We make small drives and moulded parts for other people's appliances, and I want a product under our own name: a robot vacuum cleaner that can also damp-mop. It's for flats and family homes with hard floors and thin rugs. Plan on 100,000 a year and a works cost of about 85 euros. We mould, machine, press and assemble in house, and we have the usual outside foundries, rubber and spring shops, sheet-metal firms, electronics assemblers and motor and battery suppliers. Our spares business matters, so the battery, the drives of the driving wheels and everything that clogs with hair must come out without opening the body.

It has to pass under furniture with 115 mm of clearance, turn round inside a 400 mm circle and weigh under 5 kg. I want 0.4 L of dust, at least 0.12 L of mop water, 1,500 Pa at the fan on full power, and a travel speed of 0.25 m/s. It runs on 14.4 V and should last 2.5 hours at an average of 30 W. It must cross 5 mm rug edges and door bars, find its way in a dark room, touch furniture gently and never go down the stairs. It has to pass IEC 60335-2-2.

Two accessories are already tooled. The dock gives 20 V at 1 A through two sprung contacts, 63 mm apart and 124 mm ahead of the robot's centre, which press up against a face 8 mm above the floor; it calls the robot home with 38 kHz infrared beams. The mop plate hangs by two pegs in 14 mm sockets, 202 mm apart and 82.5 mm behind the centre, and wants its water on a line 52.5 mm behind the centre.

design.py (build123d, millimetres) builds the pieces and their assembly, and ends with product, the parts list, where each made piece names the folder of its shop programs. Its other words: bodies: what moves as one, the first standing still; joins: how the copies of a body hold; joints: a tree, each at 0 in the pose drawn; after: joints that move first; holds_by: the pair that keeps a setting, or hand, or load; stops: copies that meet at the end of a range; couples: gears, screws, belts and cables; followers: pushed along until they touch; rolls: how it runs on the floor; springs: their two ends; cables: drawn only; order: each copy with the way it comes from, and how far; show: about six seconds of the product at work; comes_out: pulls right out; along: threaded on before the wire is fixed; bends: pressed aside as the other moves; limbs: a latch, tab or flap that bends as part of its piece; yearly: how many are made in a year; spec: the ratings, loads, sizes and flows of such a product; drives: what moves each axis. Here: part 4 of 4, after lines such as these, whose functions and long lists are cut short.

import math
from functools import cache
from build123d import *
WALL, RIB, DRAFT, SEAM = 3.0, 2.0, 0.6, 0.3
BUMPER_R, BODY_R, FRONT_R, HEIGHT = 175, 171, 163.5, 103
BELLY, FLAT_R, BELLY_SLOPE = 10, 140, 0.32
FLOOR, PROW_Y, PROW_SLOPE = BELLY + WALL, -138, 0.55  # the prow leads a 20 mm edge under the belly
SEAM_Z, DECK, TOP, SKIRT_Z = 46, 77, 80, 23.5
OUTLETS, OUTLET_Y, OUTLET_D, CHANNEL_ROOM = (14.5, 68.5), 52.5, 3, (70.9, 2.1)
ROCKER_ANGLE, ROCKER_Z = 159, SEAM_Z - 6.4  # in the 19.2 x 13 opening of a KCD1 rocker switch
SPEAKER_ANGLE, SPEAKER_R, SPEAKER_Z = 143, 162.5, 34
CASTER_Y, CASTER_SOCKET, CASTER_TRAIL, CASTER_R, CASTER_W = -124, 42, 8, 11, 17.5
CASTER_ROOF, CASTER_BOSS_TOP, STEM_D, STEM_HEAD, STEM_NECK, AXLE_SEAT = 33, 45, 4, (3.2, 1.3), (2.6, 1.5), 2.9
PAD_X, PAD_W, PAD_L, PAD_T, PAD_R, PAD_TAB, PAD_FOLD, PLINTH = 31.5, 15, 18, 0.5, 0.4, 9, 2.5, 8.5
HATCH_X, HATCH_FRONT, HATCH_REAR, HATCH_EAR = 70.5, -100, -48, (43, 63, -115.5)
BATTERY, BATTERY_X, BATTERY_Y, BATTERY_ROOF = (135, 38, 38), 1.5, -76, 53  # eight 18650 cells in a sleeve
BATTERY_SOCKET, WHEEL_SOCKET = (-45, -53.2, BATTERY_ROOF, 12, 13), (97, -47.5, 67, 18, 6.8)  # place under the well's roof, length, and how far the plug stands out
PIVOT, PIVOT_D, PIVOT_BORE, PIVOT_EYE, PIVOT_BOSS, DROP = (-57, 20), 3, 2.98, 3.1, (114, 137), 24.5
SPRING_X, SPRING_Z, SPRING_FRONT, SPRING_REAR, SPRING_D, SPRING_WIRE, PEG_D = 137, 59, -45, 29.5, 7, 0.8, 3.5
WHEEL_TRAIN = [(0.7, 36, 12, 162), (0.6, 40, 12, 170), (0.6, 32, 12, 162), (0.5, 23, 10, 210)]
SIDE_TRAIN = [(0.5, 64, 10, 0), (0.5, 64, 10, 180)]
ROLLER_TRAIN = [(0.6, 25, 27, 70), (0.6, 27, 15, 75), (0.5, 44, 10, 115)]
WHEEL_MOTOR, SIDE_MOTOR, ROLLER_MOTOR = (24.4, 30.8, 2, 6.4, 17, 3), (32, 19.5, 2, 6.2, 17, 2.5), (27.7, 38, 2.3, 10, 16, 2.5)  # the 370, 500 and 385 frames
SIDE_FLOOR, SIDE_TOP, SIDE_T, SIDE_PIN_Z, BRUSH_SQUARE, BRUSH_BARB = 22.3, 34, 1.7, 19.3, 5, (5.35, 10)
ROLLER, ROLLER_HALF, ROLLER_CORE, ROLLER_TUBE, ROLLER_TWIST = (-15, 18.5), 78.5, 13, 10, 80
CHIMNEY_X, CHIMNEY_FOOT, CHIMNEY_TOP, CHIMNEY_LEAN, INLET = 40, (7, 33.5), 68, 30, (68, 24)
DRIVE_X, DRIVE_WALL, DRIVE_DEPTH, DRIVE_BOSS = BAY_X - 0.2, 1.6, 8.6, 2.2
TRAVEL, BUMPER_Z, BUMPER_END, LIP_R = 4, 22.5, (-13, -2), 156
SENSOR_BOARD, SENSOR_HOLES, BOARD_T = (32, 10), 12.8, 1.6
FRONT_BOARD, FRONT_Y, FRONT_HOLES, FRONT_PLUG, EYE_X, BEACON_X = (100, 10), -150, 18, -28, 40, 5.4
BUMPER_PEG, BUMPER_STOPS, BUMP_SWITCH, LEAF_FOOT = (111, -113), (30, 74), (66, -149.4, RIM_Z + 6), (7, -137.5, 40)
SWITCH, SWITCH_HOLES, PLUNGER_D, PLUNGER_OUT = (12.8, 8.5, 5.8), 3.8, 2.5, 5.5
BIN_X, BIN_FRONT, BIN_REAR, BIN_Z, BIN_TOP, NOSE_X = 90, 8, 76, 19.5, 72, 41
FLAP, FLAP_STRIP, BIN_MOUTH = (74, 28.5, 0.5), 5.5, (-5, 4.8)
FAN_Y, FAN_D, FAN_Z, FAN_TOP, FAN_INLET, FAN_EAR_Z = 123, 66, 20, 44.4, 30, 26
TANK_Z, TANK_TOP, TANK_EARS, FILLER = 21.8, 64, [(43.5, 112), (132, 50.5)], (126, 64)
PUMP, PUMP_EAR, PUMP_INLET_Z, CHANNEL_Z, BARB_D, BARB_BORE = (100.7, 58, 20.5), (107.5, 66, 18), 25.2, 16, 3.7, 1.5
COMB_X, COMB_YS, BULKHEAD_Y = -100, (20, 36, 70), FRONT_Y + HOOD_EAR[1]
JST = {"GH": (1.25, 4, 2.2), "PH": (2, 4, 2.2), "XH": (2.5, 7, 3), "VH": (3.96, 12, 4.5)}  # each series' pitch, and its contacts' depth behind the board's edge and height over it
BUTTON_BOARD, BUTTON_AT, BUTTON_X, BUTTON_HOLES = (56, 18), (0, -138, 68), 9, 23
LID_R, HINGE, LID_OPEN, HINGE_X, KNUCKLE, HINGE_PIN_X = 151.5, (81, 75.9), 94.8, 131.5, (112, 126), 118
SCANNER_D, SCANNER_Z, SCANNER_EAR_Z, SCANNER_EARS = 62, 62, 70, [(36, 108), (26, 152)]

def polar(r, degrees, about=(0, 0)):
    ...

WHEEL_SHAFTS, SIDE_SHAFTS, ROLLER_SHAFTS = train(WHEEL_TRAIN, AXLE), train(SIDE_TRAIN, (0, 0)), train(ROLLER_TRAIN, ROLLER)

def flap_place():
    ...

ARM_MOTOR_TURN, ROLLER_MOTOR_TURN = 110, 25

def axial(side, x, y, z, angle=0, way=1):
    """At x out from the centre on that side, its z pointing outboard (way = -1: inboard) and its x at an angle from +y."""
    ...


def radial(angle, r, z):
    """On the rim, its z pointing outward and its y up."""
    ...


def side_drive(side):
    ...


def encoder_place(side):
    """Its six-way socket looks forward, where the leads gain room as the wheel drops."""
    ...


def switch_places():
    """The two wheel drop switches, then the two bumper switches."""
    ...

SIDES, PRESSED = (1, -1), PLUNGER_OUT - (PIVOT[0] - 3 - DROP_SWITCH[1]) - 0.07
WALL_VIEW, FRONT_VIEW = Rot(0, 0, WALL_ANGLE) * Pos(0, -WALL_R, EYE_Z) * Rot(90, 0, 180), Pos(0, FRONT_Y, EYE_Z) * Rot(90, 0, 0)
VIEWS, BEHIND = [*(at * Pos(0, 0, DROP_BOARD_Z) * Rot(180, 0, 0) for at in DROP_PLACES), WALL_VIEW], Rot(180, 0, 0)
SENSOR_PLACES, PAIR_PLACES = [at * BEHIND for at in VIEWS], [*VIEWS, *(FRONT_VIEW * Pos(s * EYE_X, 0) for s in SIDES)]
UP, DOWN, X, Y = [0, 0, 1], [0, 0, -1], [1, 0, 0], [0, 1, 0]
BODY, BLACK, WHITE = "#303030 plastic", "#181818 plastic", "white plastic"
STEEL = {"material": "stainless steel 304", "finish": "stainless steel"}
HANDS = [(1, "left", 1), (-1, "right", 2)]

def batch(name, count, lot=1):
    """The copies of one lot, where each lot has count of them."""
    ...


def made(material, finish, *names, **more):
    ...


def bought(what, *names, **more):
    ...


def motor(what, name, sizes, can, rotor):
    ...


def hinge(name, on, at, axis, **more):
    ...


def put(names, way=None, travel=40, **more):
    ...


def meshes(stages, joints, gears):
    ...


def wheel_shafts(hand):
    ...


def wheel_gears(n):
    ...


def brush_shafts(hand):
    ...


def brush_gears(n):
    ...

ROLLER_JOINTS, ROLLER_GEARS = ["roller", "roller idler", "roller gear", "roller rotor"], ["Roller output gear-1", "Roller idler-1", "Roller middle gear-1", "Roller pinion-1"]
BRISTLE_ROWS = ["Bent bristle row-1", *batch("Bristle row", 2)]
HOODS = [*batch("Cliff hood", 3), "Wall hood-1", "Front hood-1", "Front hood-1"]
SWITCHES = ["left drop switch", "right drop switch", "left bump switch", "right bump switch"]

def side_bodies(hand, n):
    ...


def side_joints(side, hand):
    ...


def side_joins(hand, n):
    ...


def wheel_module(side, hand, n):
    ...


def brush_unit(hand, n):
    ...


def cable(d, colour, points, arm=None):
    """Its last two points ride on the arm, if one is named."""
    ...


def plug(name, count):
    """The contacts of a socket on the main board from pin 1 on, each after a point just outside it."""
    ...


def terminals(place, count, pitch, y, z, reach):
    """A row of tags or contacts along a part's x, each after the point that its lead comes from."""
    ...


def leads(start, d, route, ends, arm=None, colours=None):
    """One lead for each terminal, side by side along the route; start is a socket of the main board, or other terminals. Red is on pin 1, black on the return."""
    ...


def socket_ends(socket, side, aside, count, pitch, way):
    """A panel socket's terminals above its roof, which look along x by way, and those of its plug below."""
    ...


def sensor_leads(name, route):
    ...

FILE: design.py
def side_cables(side, hand, n):
    """To the wheel, the brush, the two switches and the cliff sensor of one side; the loops in the well, 130 long, let the module be laid aside to reach its plug"""
    def on_side(*points):
        return [(side * x, y, z) for x, y, z in points]
    encoder = terminals(encoder_place(side) * Rot(90, 0, 0), 6, JST["GH"][0], -2.8, 9.4, 2.5)
    motor = side_drive(side) * Pos(0, 0, SIDE_TOP + SIDE_T) * Rot(0, 0, 90)
    drop, bump = (terminals(at, 2, 4, 1.2 - SWITCH[1], SWITCH[2] + 2, 4) for at in switch_places()[n - 1::2])
    (wheel_over, wheel_under), (drop_over, drop_under) = socket_ends(WHEEL_SOCKET, side, 2, 6, 2, -side), socket_ends(WHEEL_SOCKET, side, -6, 2, 2, -side)
    to_socket = [(78, -80, 66), (85, -66, 71), (87.5, -57, 71.5)] if side > 0 else [(75, -43.5, 68), (82, -46, 72), (86, -52, 72)]
    return [*leads(f"{hand} wheel", 0.9, on_side((77, -66, 66.5), (83.5, -58, 69.5), (86, -50.5, 69.8)), wheel_over), *leads(f"{hand} drop", 1, on_side(*to_socket), drop_over),
            *leads(wheel_under[::side], 0.9, on_side((97, -45.5, 55.5), (101, -45, 54), (110, -43, 54.5), (121, -39, 55), (126, -37, 59.5), (121, -36, 64), (112, -37, 64), (106, -42, 64), (104.5, -51, 64), (104.5, -60, 63.5),
                                                     (106, -64.5, 58), (111, -64.5, 51), (112.5, -64.5, 43), (107, -64.5, 36.5), (100, -64.5, 35)), encoder, f"{hand} arm"),
            *leads(drop_under[::side], 1, on_side((97, -53.5, 55.5), (101, -53.5, 54), (112, -52, 55.5), (123, -50, 56), (126.5, -50, 60), (122, -51, 64), (114, -53, 64), (110.5, -58, 63.5), (114, -62.5, 63.5),
                                                  (121, -63, 63), (125, -66, 59), (120, -68, 54), (109, -68, 53), (105, -68, 48), (108, -69, 43), (115, -69, 42)), drop),
            *leads(f"{hand} bump", 1, on_side((54, -135, 62), (61, -139.5, 56), (65, -142, 47)), bump),
            *leads(f"{hand} brush", 1.2, on_side((76, -103, 64), (86, -102, 64.5)), terminals(motor, 2, SIDE_MOTOR[0] - 6.6, 0, SIDE_MOTOR[1] + 2, 4)),
            *sensor_leads(f"{hand} cliff", on_side((77, -111, 66), (89, -105, 68), (99, -86, 66), (111, -80, 58), (122, -82, 47), (129, -85.5, 41)))]


def battery_cables():
    """From the board to the socket in the well's roof, and the pack's own lead, long enough to lay the pack aside and reach the plug"""
    (a, b, roof, _, grip), x, y = BATTERY_SOCKET, BATTERY_X - BATTERY[0] / 2 - 0.9, BATTERY_Y - 6
    over, under = terminals(Pos(a, b + 3, roof + WALL + 1.4) * Rot(-90, 0, 0), 3, 3, 0, 0, 4), terminals(Pos(a, b, roof), 3, 3, 0, -grip, -5)
    return [*leads("battery", 1.8, [(-76, -84, 65), (-83, -80, 60), (-85, -68, 53), (-86.7, -52, 52), (-80, -41.5, 52), (-66, -40.5, 52), (-53, -39.5, 54), (-46, -41.5, 56.5)], over),
            *leads(terminals(Pos(x, y, 44) * Rot(0, 0, -90), 3, 2.1, 0, 0, -4), 1.8, [(x - 0.7, y, 30), (x - 0.7, y + 8, 21), (x - 0.7, b - 8, 20), (x + 2, b - 1, 20), (a - 11, b, 20), (a - 2, b, 26)], under)]


def pad_lead(side, colour, *route):
    """Down in front of the counterweight to the pad's folded tab; the left pad is plus, on pin 3 of a three-way plug that fits no other socket."""
    x, y = side * PAD_X, CASTER_Y - PAD_L / 2
    return cable(1.4, colour, [*plug("charging pads", 3)[1 + side][::-1], *route, (x, -142.6, 31), (x, -141.6, 23.5), (x, y - 4, 17), (x, y + 0.5, FLOOR + PAD_T)])


product = {
    "name": "Robot vacuum cleaner RS 8034 HM",
    "yearly": 100000,
    "pieces": {
        **made("PC-ABS V0", BODY, "Chassis", "Battery hatch", "Left wheel cover", "Right wheel cover", "Bumper rim", "Roller guard", "Roller housing", "Roller gear case", "Top shell"),
        **made("PC-ABS V0", BLACK, "Bumper", "Lid", "Rear cover", "Turret cap", "Wheel hub", "Fan duct", "Water channel", "Left arm case", "Right arm case", "Left arm lid", "Right arm lid",
               "Side gear case", "Side gear lid"),
        **made("ABS", BLACK, "Cliff hood", "Wall hood", "Front hood"), **made("PA6", BLACK, "Roller gear lid"), **made("PA6-GF30", "#e4dcc0 plastic", "Wheel output gear"),
        **made("PC", "clear", "Dust bin", "Bin lid"), **made("copolyester", "clear", "Water tank", "Tank lid"),
        **made("ABS", "#1448a8 plastic", "Roller tube", "Roller drive end", "Roller idle end"),
        **made("PC", "#3c3c40 plastic", "Sensor window"), **made("PC", "#200c10 plastic", "Bumper window"),
        **made("acetal (POM)", WHITE, "Wheel gear first", "Wheel gear third", "Side output gear", "Roller output gear", "Roller middle gear"),
        **made("PA6", "#e4dcc0 plastic", "Wheel pinion", "Wheel gear second", "Side middle gear", "Roller idler"),
        **made("acetal (POM)", BLACK, "Caster fork", "Bearing cap"), **made("PA6", BODY, "Caster roller"),
        **made("TPE", "#2c2c2c rubber", "Tyre", "Side brush"), **made("rubber NBR", "#1448a8 rubber", "Roller blades"), **made("rubber EPDM", "#202020 rubber", "Scraper lip", "Blower mount", "Bin flap"),
        **made("silicone", "clear", "Button pad"), **made("silicone", "grey rubber", "Tank plug"),
        **made("foam", "dark grey foam", "Inlet gasket", "Filter gasket", "Outlet gasket", "Blower gasket", "Filler gasket", "Exhaust foam", "Battery pad"), **made("felt", "black felt", "Felt washer"),
        **made("brass C360", "brass", "Pinion", "Roller pinion"), **made("brass C260", "nickel", "Charging pad", set=True), **made("cold-heading steel C10C", "zinc steel", "Caster stem"),
        **made("stainless steel 304", "stainless steel", "Scraper strip"), **made("stainless spring steel 301", "stainless steel", "Bumper spring", flexible=True),
        **made("spring steel", "steel", "Suspension spring"), **made("mild steel S235", "zinc steel", "Counterweight"),
        **made("FR4", "green", "Main board", "Button board", "Sensor board", "Front board"),
        **motor("DC motor 370, 12 V 6000 rpm 5 W, suppressed, with magnetic encoder", "Wheel motor", WHEEL_MOTOR, 38, 20),
        **bought("DC motor 370, 12 V 6000 rpm 5 W, suppressed, with magnetic encoder", "Wheel encoder", material="FR4", finish="green", grams=2),
        **motor("DC motor 500, 12 V 5600 rpm 1.2 W, suppressed, with knurled shaft", "Side brush motor", SIDE_MOTOR, 30, 15),
        **motor("DC motor 385, 14.4 V 9000 rpm 12 W, suppressed", "Roller motor", ROLLER_MOTOR, 50, 28),
        **bought("brushless blower motor 14.4 V 20 W 15000 rpm 2000 Pa, with driver and speed sensor", "Blower", material="PA6-GF30", finish=BLACK, grams=160),
        **bought("brushless blower motor 14.4 V 20 W 15000 rpm 2000 Pa, with driver and speed sensor", "Blower impeller", material="PA6-GF30", finish="grey plastic", grams=40),
        **bought("360 degree laser scanner 5 V 2 W, with belt motor and index encoder", "Laser scanner", material="ABS", finish=BLACK, grams=120),
        **bought("360 degree laser scanner 5 V 2 W, with belt motor and index encoder", "Laser scanner head", material="ABS", finish=BLACK, grams=70),
        **bought("lithium-ion battery pack 14.4 V 6.0 Ah, 4S2P 18650, with protection board and thermistor", "Battery", material="PVC", finish="#1e78d2 plastic", grams=400),
        **bought("snap-in panel socket with plug, 3-way 7 A", "Battery socket", material="PA6", finish=WHITE, grams=2),
        **bought("snap-in panel socket with plug, 8-way 2 A", "Wheel socket", material="PA6", finish=WHITE, grams=2),
        **bought("micro peristaltic pump 5 V 0.5 W", "Water pump", material="PP", finish=WHITE, grams=18),
        **bought("silicone hose 3 x 5", "Hose", material="silicone", finish="clear", tube=5),
        **bought("speaker 8 ohm 1 W, 28 x 20", "Speaker", material="ABS", finish=BLACK, grams=7),
        **bought("SWITCH rocker", "Power switch", finish="light grey plastic"),
        **bought("detector switch 30 V 0.1 A, 4.5 mm travel", "Detector switch", material="PA6", finish=BLACK, grams=1),
        **bought("detector switch 30 V 0.1 A, 4.5 mm travel", "Switch plunger", material="PA6", finish=WHITE, grams=0.1),
        **bought("pleated HEPA filter 170 x 42 x 7", "Pleated filter", material="PP", finish=WHITE, grams=20),
        **bought("mesh pre-filter 175 x 47", "Mesh filter", material="PA6", finish="grey plastic", grams=6),
        **bought("nylon bristle bundle 63 mm", "Bristle bundle", material="PA6", finish="#b4b4b4 plastic", grams=0.4, flexible=True),
        **bought("nylon bristle strip, 28 tufts", "Bristle row", "Bent bristle row", material="PA6", finish="#303848 plastic", grams=2, flexible=True),
        **bought("BEARING 688", "Wheel bearing outer ring", "Wheel bearing inner ring"), **bought("BEARING 683", "Roller bearing outer ring", "Roller bearing inner ring"),
        **bought("ball bearing MR117-2RS, 7 x 11 x 3", "Drive bearing outer ring", "Drive bearing inner ring", material="steel", finish="steel"),
        **bought("MAGNET 8x1.5", "Lid magnet", "Deck magnet"), **bought("self-adhesive vent patch 8 across, waterproof membrane on polyester", "Vent membrane", material="PET", finish=WHITE, grams=0.02),
        **bought("ISO2338 2x14", "Gear pin"), **bought("ISO2338 2x12", "Roller gear pin"), **bought("ISO2338 3x24", "Roller pin"), **bought("ORING 2.5x1", "Caster keeper ring"),
        **bought("knurled pin 2 x 20", "Hinge pin", **STEEL), **bought("knurled pin 3 x 30, knurled in the middle", "Pivot pin", **STEEL), **bought("knurled pin 3 x 30, knurled at one end", "Caster axle", **STEEL),
        **bought("TAPPING 2.9x9.5", "Case screw", "Wheel cover screw", "Hatch screw", "Hub screw", finish="blackened steel"),
        **bought("TAPPING 2.2x6.5", "Arm screw", "Roller drive screw", "Roller head screw", "Rim screw", "Spring screw", "Sensor screw", "Hood screw", "Board screw", "Button screw", "Scanner screw",
                 "Turret screw", "Rear cover screw", "Duct screw", "Tank screw", "Pump screw", "Blower screw", finish="blackened steel"),
        **bought("TAPPING 2.9x22", "Counterweight screw", finish="blackened steel"), **bought("TAPPING 2.2x9.5", "Side drive screw", finish="blackened steel"),
        **bought("TAPPING 2.2x13", "Switch screw", finish="blackened steel"), **bought("TAPPING 1.7x5", "Strip screw", finish="blackened steel"), **bought("ISO7089 M3", "Blower washer"),
        **bought("ISO7045 M2.5x5", "Motor screw"), **bought("ISO7045 M3x5", "Wheel motor screw"),
    },
    "bodies": {
        "frame": ["Chassis-1"],
        **side_bodies("left", 1), **side_bodies("right", 2),
        "roller": ["Roller output gear-1", "Roller tube-1", "Roller blades-1", *BRISTLE_ROWS, "Roller drive end-1", "Roller idle end-1", "Roller pin-1", "Roller bearing inner ring-1", "Drive bearing inner ring-1"],
        "roller idler": ["Roller idler-1"], "roller gear": ["Roller middle gear-1"], "roller rotor": ["Roller motor rotor-1", "Roller pinion-1"],
        "caster swivel": ["Caster fork-1", "Caster stem-1", "Caster keeper ring-1", "Caster axle-1"], "caster roller": ["Caster roller-1"],
        "fan": ["Blower impeller-1"], "scanner": ["Laser scanner head-1"],
        "bumper": ["Bumper-1", "Bumper rim-1", "Bumper window-1", *batch("Rim screw", 4)],
        "lid": ["Lid-1", *batch("Hinge pin", 2), *batch("Lid magnet", 2)], "bin": ["Dust bin-1", "Bin lid-1", "Bin flap-1", "Pleated filter-1", "Filter gasket-1", "Mesh filter-1"],
        **{name: [f"Switch plunger-{k + 1}"] for k, name in enumerate(SWITCHES)},
    },
    "joins": [
        *side_joins("left", 1), *side_joins("right", 2),
        *([p, "Roller gear case-1", "press"] for p in batch("Roller gear pin", 2)), ["Roller pinion-1", "Roller motor rotor-1", "press"],
        *([p, "Roller tube-1", "glue"] for p in ("Roller drive end-1", "Roller idle end-1", "Roller blades-1")), *([p, "Roller blades-1", "glue"] for p in BRISTLE_ROWS),
        ["Roller idle end-1", "Roller pin-1", "overmould"], ["Roller bearing outer ring-1", "Bearing cap-1", "press"], ["Roller bearing inner ring-1", "Roller pin-1", "press"],
        ["Roller guard-1", "Chassis-1", "snap"], ["Roller guard-1", "Roller housing-1", "snap"],
        ["Caster stem-1", "Caster fork-1", "press"], ["Caster axle-1", "Caster fork-1", "press"], *([p, "Chassis-1", "snap"] for p in ("Battery socket-1", *batch("Wheel socket", 2))),
        ["Bumper window-1", "Bumper-1", "weld"], ["Tank lid-1", "Water tank-1", "weld"], ["Water channel-1", "Chassis-1", "weld"], ["Tank plug-1", "Tank lid-1", "press"], ["Bin lid-1", "Dust bin-1", "snap"],
        ["Hose-1", "Water tank-1", "press"], ["Hose-1", "Water pump-1", "press"], ["Hose-2", "Water channel-1", "press"], ["Hose-2", "Water pump-1", "press"],
        ["Inlet gasket-1", "Roller housing-1", "glue"], ["Outlet gasket-1", "Fan duct-1", "glue"], ["Blower gasket-1", "Fan duct-1", "glue"], ["Battery pad-1", "Chassis-1", "glue"],
        ["Filter gasket-1", "Pleated filter-1", "press"], ["Exhaust foam-1", "Chassis-1", "glue"], ["Speaker-1", "Chassis-1", "glue"],
        ["Bin flap-1", "Dust bin-1", "glue"], ["Filler gasket-1", "Tank lid-1", "glue"], ["Vent membrane-1", "Tank lid-1", "glue"],
        ["Drive bearing outer ring-1", "Roller gear case-1", "press"], ["Drive bearing inner ring-1", "Roller output gear-1", "press"],
        *([p, holder, "glue"] for k, holder in enumerate(HOODS, 1) for p in batch("Sensor window", 2, k)),
    ],
    "joints": [
        *side_joints(1, "left"), *side_joints(-1, "right"),
        *(hinge(name, "frame", (DRIVE_X + 3, *shaft[:2]), X) for name, shaft in zip(ROLLER_JOINTS, ROLLER_SHAFTS)),
        hinge("caster swivel", "frame", (0, CASTER_Y, CASTER_ROOF), UP), hinge("caster roller", "caster swivel", (0, CASTER_Y + CASTER_TRAIL, CASTER_R), X),
        hinge("fan", "frame", (0, FAN_Y, FAN_EAR_Z), UP), hinge("scanner", "frame", (0, FAN_Y, DECK), UP),
        hinge("lid", "frame", (0, *HINGE), [-1, 0, 0], range=[0, LID_OPEN], holds_by=["Lid magnet-1", "Deck magnet-1"]),
        {"name": "bumper", "type": "slide", "on": "frame", "moves": "bumper", "at": [0, BUMPER_PEG[1], DECK], "axis": Y, "range": [0, TRAVEL]},
        # A hand moves the bin; its two gaskets and the lid, shut by its magnets, hold it in the bay
        {"name": "bin", "type": "slide", "on": "frame", "moves": "bin", "at": [0, BIN_REAR, BIN_Z], "axis": UP, "range": [0, 65], "comes_out": True, "holds_by": "hand", "after": {"lid": LID_OPEN}},
        *({"name": name, "type": "slide", "on": "frame", "moves": name, "at": list((at * Pos(0, 0, SWITCH[2] / 2)).position), "axis": Y, "range": [0, PRESSED if k < 2 else 4.5]}
          for k, (name, at) in enumerate(zip(SWITCHES, switch_places()))),
    ],
    "couples": [*(c for _, hand, n in HANDS for c in meshes(WHEEL_TRAIN, wheel_shafts(hand), wheel_gears(n)) + meshes(SIDE_TRAIN, brush_shafts(hand), brush_gears(n))), *meshes(ROLLER_TRAIN, ROLLER_JOINTS, ROLLER_GEARS)],
    "followers": [{"joint": name, "between": [f"Switch plunger-{k + 1}", by], "toward": 1 if k < 2 else -1} for k, (name, by) in enumerate(zip(SWITCHES, ("Left arm case-1", "Right arm case-1", "Bumper-1", "Bumper-1")))],
    "stops": [*(s for _, hand, _ in HANDS for s in ({"joint": f"{hand} arm", "at": 0, "between": [f"{hand.title()} arm case-1", "Chassis-1"]},
                                                    {"joint": f"{hand} arm", "at": DROP, "between": [f"{hand.title()} arm case-1", f"{hand.title()} wheel cover-1"]})),
              *({"joint": "bumper", "at": at, "between": ["Bumper-1", "Top shell-1"]} for at in (0, TRAVEL)),
              {"joint": "bin", "at": 0, "between": ["Dust bin-1", "Chassis-1"]}, {"joint": "lid", "at": 0, "between": ["Lid-1", "Top shell-1"]}, {"joint": "lid", "at": LID_OPEN, "between": ["Lid-1", "Turret cap-1"]}],
    # The floor holds each arm on its upper stop: 15 N of weight against 11 N from the spring.
    "springs": [*({"copy": f"Suspension spring-{n}", "from": ["frame", [side * SPRING_X, SPRING_REAR - PEG_D / 2, SPRING_Z]], "to": [f"{hand} arm", [side * SPRING_X, SPRING_FRONT + PEG_D / 2, SPRING_Z]]} for side, hand, n in HANDS)],
    "bends": [["Bumper spring-1", "Bumper-1"]],
    "limbs": [{"name": "bin flap", "of": "Bin flap-1", "box": [[-FLAP[0], FLAP_STRIP - FLAP[1] / 2, -1], [FLAP[0], FLAP[1], 2]], "at": [round(v, 2) for v in (flap_place() * Pos(0, FLAP_STRIP - FLAP[1] / 2, FLAP[2])).position], "axis": X, "range": [0, 50]}],
    # Rails: the battery gives 14.4 V and 5 A, 7 A for a moment, through its protection board, a 6.3 A fuse and the rocker switch, which cuts all drives.
    #   A step-down converter makes 5 V 2 A (scanner, pump, amplifier), and a regulator 3.3 V 0.8 A from that (controllers, gyro, encoders, sensors).
    #   The converter takes from battery or dock, whichever is higher, and stops under 11.5 V.
    #   The dock gives 20 V 1 A through the two pads to a BQ24650 charger (16.8 V, 1 A), which watches the pack's thermistor and wakes a flat pack without the controller.
    # Wheel motors (0.25 A, 0.8 A peak): a DRV8871 bridge each, whose current limit is the 0.6 N m of the gears; six cores each: the motor's pair, and the encoder's 3.3 V, two channels and ground.
    # Side brush motors (0.12 A), roller motor (0.8 A, 2.5 A peak, on a 3 A socket) and pump (0.1 A): a MOSFET and a twin lead each; the brushes have a stall shunt.
    #   Both side brush motors are wired alike; the left one's socket has its poles the other way round, so that they turn against each other and sweep inward.
    # Blower (1.4 A): its own driver, with supply, PWM and speed signal in a four-way cable. Scanner (0.4 A): 5 V, PWM and serial data likewise.
    # Cliff and wall sensors: a pulse MOSFET and an analogue input, by four-way ribbons. Two front eyes likewise, and two 38 kHz dock receivers on timer inputs, by a seven-way ribbon.
    # Start and home keys: inputs, by a five-way ribbon.
    # Bump and wheel drop switches: inputs that stop the drives, by twin leads. Speaker: a PAM8302 amplifier, by a twin lead.
    "cables": [
        *side_cables(1, "left", 1), *side_cables(-1, "right", 2), *battery_cables(),
        pad_lead(1, "red", (40, -137, 61), (35, -142.6, 48)), pad_lead(-1, "black", (38, -135, 59), (34, -136, 48), (22, -136, 44.5), (0, -131.5, 45), (-22, -135, 45), (-30, -142, 40)),
        *sensor_leads("front cliff", [(-6, -133, 60), (-6.5, -136, 54), (-6, -144, 51.6), (-4, -150, 49), (-1, -155.5, 45), (0, -157, 40)]),
        *leads("front board", 0.9, [(FRONT_PLUG, y, z) for y, z in ((-133.5, 60.5), (-131.5, 54), (-134.5, 50), (-138, 53), (-138.5, 57))], terminals(FRONT_VIEW * BEHIND * Pos(FRONT_PLUG, 0), 7, 1.25, 0, BOARD_T + 4, 2.5)),
        # Wall sensor, buttons and scanner ride in the top; their loops let it be held 90 above its seat while they are plugged in.
        *sensor_leads("wall sensor", [(-73.5, -121.5, 60), (-74.5, -121.5, 46), (-78.5, -121.5, 40.5), (-83, -120.5, 46), (-85, -118, 60), (-92, -110, 68), (-101, -97, 68.5), (-105, -90, 64.5), (-109, -91.5, 60)]),
        *leads("buttons", 0.9, [(26, -134, 60.5), (26, -130, 56.5), (26, -118, 56), (26, -107, 55), (26, -103.5, 50.5), (26, -108, 46.5), (25, -122, 47), (19, -132, 50), (9, -137.5, 54), (1.5, -138, 57.5)], terminals(Pos(*BUTTON_AT), 5, 1.25, 0, -3.5, -3)),
        *leads("roller", 1.4, [(37, -29.5, 62), (52, -31, 55), (70, -31, 51), (74, -30, 44), (62, -28, 41.5), (46, -26, 43.5), (42.4, -23, 49)], terminals(axial(1, DRIVE_X - DRIVE_BOSS, *ROLLER_SHAFTS[3][:2], ROLLER_MOTOR_TURN), 2, ROLLER_MOTOR[0] - 6.6, 0, -ROLLER_MOTOR[1] - 2, -1.2)),
        *leads("pump", 1, [(78, -42, 68), (89, -33, 72), (99, -22, 71.5), (102.5, -10, 62), (102.5, 6, 38), (101, 13, 24)], terminals(Pos(*PUMP) * Rot(90, 0, 0), 2, 7, 0, 36, 4)),
        *leads("power switch", 2, [(-56, -25, 64), (-68, -18, 58), (-88, -14, 51), (-99, 2, 46), (COMB_X, 16, 44), (COMB_X, 38, 43), (-108, 51, 41), (-122, 52, 40)],
               terminals(radial(ROCKER_ANGLE, BODY_R - 0.1, ROCKER_Z), 2, 7, 0, -17, -6)),
        *leads("speaker", 1, [(-47, -25, 63), (-60, -14, 62), (-88, -9, 61), (COMB_X, 8, 59), (COMB_X, 42, 58), (-110, 57, 54), (-116, 80, 41)], terminals(radial(SPEAKER_ANGLE, SPEAKER_R, SPEAKER_Z), 2, 8, 0, -1, -5)),
        *leads("blower", 1.2, [(-38, -26, 60), (-54, -11, 56), (-86, -3, 54), (COMB_X, 11, 53), (COMB_X, 40, 53), (COMB_X, 75, 53), (-85, 93, 47), (-56, 117, 35)], terminals(axial(-1, FAN_D / 2 - 0.1, FAN_Y, 32), 4, 1.4, 0, 0, 8),
               colours=["red", "black", "yellow", "white"]),
        *leads("scanner", 0.9, [(-28, -26, 66.5), (-41, -23, 68), (-57, -12, 68), (-87, -4, 67), (COMB_X, 10, 65), (COMB_X, 40, 64), (COMB_X, 76, 64), (-93, 92, 64),
                                (-90, 112, 63), (-85, 129, 61), (-75, 131, 60), (-69, 119, 61), (-60, 109, 63), (-49, 110, 64.5)],
               terminals(Pos(0, FAN_Y) * radial(195, SCANNER_D / 2, SCANNER_Z + 2.5), 4, 1.25, 0, 0, 7)),
    ],
    "drives": [
        *({"joint": f"{hand} wheel", "by": [f"Wheel motor-{n}", f"Wheel motor rotor-{n}"], "rated": 0.15, "peak": 0.6, "speed": 540} for _, hand, n in HANDS),
        *({"joint": f"{hand} brush", "by": [f"Side brush motor-{n}", f"Side brush motor rotor-{n}"], "rated": 0.04, "peak": 0.15, "speed": 780} for _, hand, n in HANDS),
        {"joint": "roller", "by": ["Roller motor-1", "Roller motor rotor-1"], "rated": 0.05, "peak": 0.2, "speed": 7200},
        {"joint": "fan", "by": ["Blower-1", "Blower impeller-1"], "rated": 0.01, "peak": 0.02, "speed": 90000},
        {"joint": "scanner", "by": ["Laser scanner-1", "Laser scanner head-1"], "rated": 0.003, "peak": 0.01, "speed": 1800},
    ],
    "rolls": {"along": [0, -1, 0], "wheels": [["left wheel", "Tyre-1"], ["right wheel", "Tyre-2"], ["caster roller", "Caster roller-1"]]},
    "order": [
        *wheel_module(1, "left", 1), *wheel_module(-1, "right", 2), *brush_unit("left", 1), *brush_unit("right", 2),
        {"group": "roller bearing", "steps": [put("Bearing cap-1"), put(["Roller bearing outer ring-1", "Roller bearing inner ring-1"], [-1, 0, 0], 10)]},
        {"group": "brush roller", "steps": [
            put("Roller tube-1"), put("Roller blades-1", X, 170), put("Roller drive end-1", X, 30), put("Roller idle end-1", [-1, 0, 0], 30), put("Roller pin-1", [-1, 0, 0], 25),
            *(put(row, [0, *polar(1, 120 * k - 110)], 30) for k, row in enumerate(BRISTLE_ROWS)), put("@roller bearing", [-1, 0, 0], 10)]},
        {"group": "roller motor", "steps": [put(["Roller motor-1", "Roller motor rotor-1"]), put("Roller pinion-1", X, 10), put("Roller gear case-1", X, 15), put(batch("Motor screw", 2, 3), X, 20), put(batch("Roller gear pin", 2), X, 20),
                                            put(["Drive bearing outer ring-1", "Drive bearing inner ring-1"], X, 20)]},
        {"group": "roller head", "steps": [
            put("Roller housing-1"), put("Inlet gasket-1", [0, *polar(1, CHIMNEY_LEAN)], 30), put("@roller motor", X, 50), put(batch("Roller drive screw", 2), X, 20),
            *(put(gear, X, 30) for gear in ROLLER_GEARS[:3]), put("Roller gear lid-1", X, 10), put(batch("Roller drive screw", 2, 2), X, 15)]},
        {"group": "guard", "steps": [put("Roller guard-1"), put("Scraper lip-1", DOWN, 10), put("Scraper strip-1", DOWN, 10), put(batch("Strip screw", 4), DOWN, 15)]},
        {"group": "caster", "steps": [put("Caster fork-1"), put("Caster stem-1", DOWN, 45), put("Caster roller-1", DOWN, 30), put("Caster axle-1", X, 40), put("Caster keeper ring-1", UP, 10)]},
        {"group": "water", "steps": [put("Water tank-1"), put("Tank lid-1", UP, 10), put(["Filler gasket-1", "Vent membrane-1"], UP, 15), put("Tank plug-1", UP, 15), put("Hose-1", [0, -1, 0], 40), put("Water pump-1", [0, -1, 0], 40), put("Hose-2", [-1, 0, 0], 60), put("Water channel-1", [-1, 0, 0], 40)]},
        {"group": "duct", "steps": [put("Fan duct-1"), put("Outlet gasket-1", [0, -1, 0], 10), put("Blower gasket-1", DOWN, 10)]},
        {"group": "turret", "steps": [put("Rear cover-1"), put("Turret cap-1", UP, 10), put(batch("Turret screw", 3), DOWN, 20)]},
        {"group": "hinged lid", "steps": [put("Lid-1"), put(batch("Lid magnet", 2), DOWN, 10), put("Hinge pin-1", X, 40), put("Hinge pin-2", [-1, 0, 0], 40)]},
        *({"group": f"cliff hood {k}", "steps": [put(f"Cliff hood-{k}"), put(batch("Sensor window", 2, k), UP, 10)]} for k in (1, 2, 3)),
        {"group": "wall sensor", "steps": [put("Wall hood-1"), *(put(p, list(SENSOR_PLACES[3].z_axis.direction), 15) for p in (batch("Sensor window", 2, 4), "Sensor board-4", batch("Sensor screw", 2, 4)))]},
        {"group": "front sensors", "steps": [put("Front hood-1"), *(put(p, Y, 15) for p in (batch("Sensor window", 4, 3), "Front board-1", batch("Sensor screw", 2, 5)))]},
        {"group": "top", "steps": [
            put("Top shell-1"), put(batch("Deck magnet", 2), UP, 10), put("@hinged lid", UP, 15), put("@turret", UP, 15), put(batch("Rear cover screw", 4), DOWN, 50), put(["Laser scanner-1", "Laser scanner head-1"], DOWN, 75),
            put(batch("Scanner screw", 4), DOWN, 50), put("Button pad-1", DOWN, 60), put("Button board-1", DOWN, 50), put(batch("Button screw", 2), DOWN, 50), put("@wall sensor", DOWN, 45), put(batch("Hood screw", 2, 2), DOWN, 45)]},
        {"group": "filter", "steps": [put("Pleated filter-1"), put("Filter gasket-1", Y, 15)]},
        {"group": "bin", "steps": [put("Dust bin-1"), put("Bin flap-1", UP, 35), put("@filter", UP, 55), put("Mesh filter-1", UP, 55), put("Bin lid-1", UP, 15)]},
        {"group": "bumper", "steps": [put("Bumper-1"), put("Bumper window-1", Y, 30)]},
        put("Chassis-1"), put("@water", UP, 65), put(batch("Tank screw", 2), UP, 65), put("Pump screw-1", UP, 65),
        put(batch("Charging pad", 2), DOWN, 15), put("Battery pad-1", DOWN, 50), put(["Battery socket-1", *batch("Wheel socket", 2)], DOWN, 70),
        *(put(f"@cliff hood {k}", UP, 55) for k in (1, 2, 3)), put(batch("Sensor board", 3), UP, 50), put(batch("Sensor screw", 6), UP, 55),
        put(["Detector switch-3", "Switch plunger-3"], UP, 50), put(["Detector switch-4", "Switch plunger-4"], UP, 50), put(batch("Switch screw", 2, 2), UP, 50), put("Bumper spring-1", UP, 35), put(batch("Spring screw", 2), UP, 40),
        put(batch("Counterweight", 2), UP, 50), put(batch("Counterweight screw", 4), UP, 55), put("@front sensors", UP, 25), put(batch("Hood screw", 2), UP, 25),
        put(["@left brush unit"], UP, 65), put(["@right brush unit"], UP, 65), put(batch("Side drive screw", 4), UP, 50),
        put(["Speaker-1", "Power switch-1", "Exhaust foam-1"], UP, 50),
        put(batch("Blower mount", 3), UP, 50), put(["Blower-1", "Blower impeller-1"], UP, 55), put(batch("Blower mount", 3, 2), UP, 50), put(batch("Blower washer", 3), UP, 50),
        put(batch("Blower screw", 3), UP, 60), put("@duct", UP, 40), put(batch("Duct screw", 2), UP, 40),
        put("@roller head", DOWN, 70), put(batch("Roller head screw", 4), DOWN, 25), put("@left wheel module", DOWN, 70), put("@right wheel module", DOWN, 70), put(batch("Wheel cover screw", 6), DOWN, 30),
        put("Main board-1", UP, 20), put(batch("Board screw", 6), UP, 25), put("@bin", UP, 65), put("@top", UP, 60), put(batch("Case screw", 8), DOWN, 40),
        put("@bumper", UP, 85), put("Bumper rim-1", DOWN, 30), put(batch("Rim screw", 4), DOWN, 30),
        put("Battery-1", DOWN, 55), put("Battery hatch-1", path=[[0, -1.6, 0], [0, 0, -20]], turn={"at": [0, HATCH_REAR, BELLY], "axis": X, "angle": 12}), put(batch("Hatch screw", 2), DOWN, 25),
        put("@brush roller", path=[[-4.1, 0, -0.4], [0, 0, -45]], turn={"at": [ROLLER_HALF, *ROLLER], "axis": Y, "angle": -5.8}),
        put("@guard", DOWN, 30), put("@caster", DOWN, 50), put("@left bristles", DOWN, 20), put("@right bristles", DOWN, 20),
    ],
    "show": [
        {"move": {"scanner": 540, "fan": 1440, "left brush": 360, "right brush": 360, "roller": 720}, "seconds": 1},
        {"move": {"roll": 350, "scanner": 1620, "fan": 4320, "left brush": 1440, "right brush": 1440, "roller": 2880}, "seconds": 2.5, "steady": True},
        {"move": {"bumper": 2.5}, "seconds": 0.3},
        {"move": {"roll": 250, "bumper": 0, "caster swivel": 180, "scanner": 2160, "left brush": 1800, "right brush": 1800, "roller": 3600}, "seconds": 1},
        {"move": {"lid": LID_OPEN}, "seconds": 0.8}, {"move": {"bin": 60}, "seconds": 0.8},
    ],
    "spec": {"size": [2 * BUMPER_R, None, HEIGHT], "grams": 4300, "volts": 14.4, "watts": 30, "run_hours": 2.5,
             "flows": [{"of": "water", "in": [*FILLER, TANK_TOP - 5], "out": [OUTLETS[0], OUTLET_Y, BELLY + 1]}]},
}
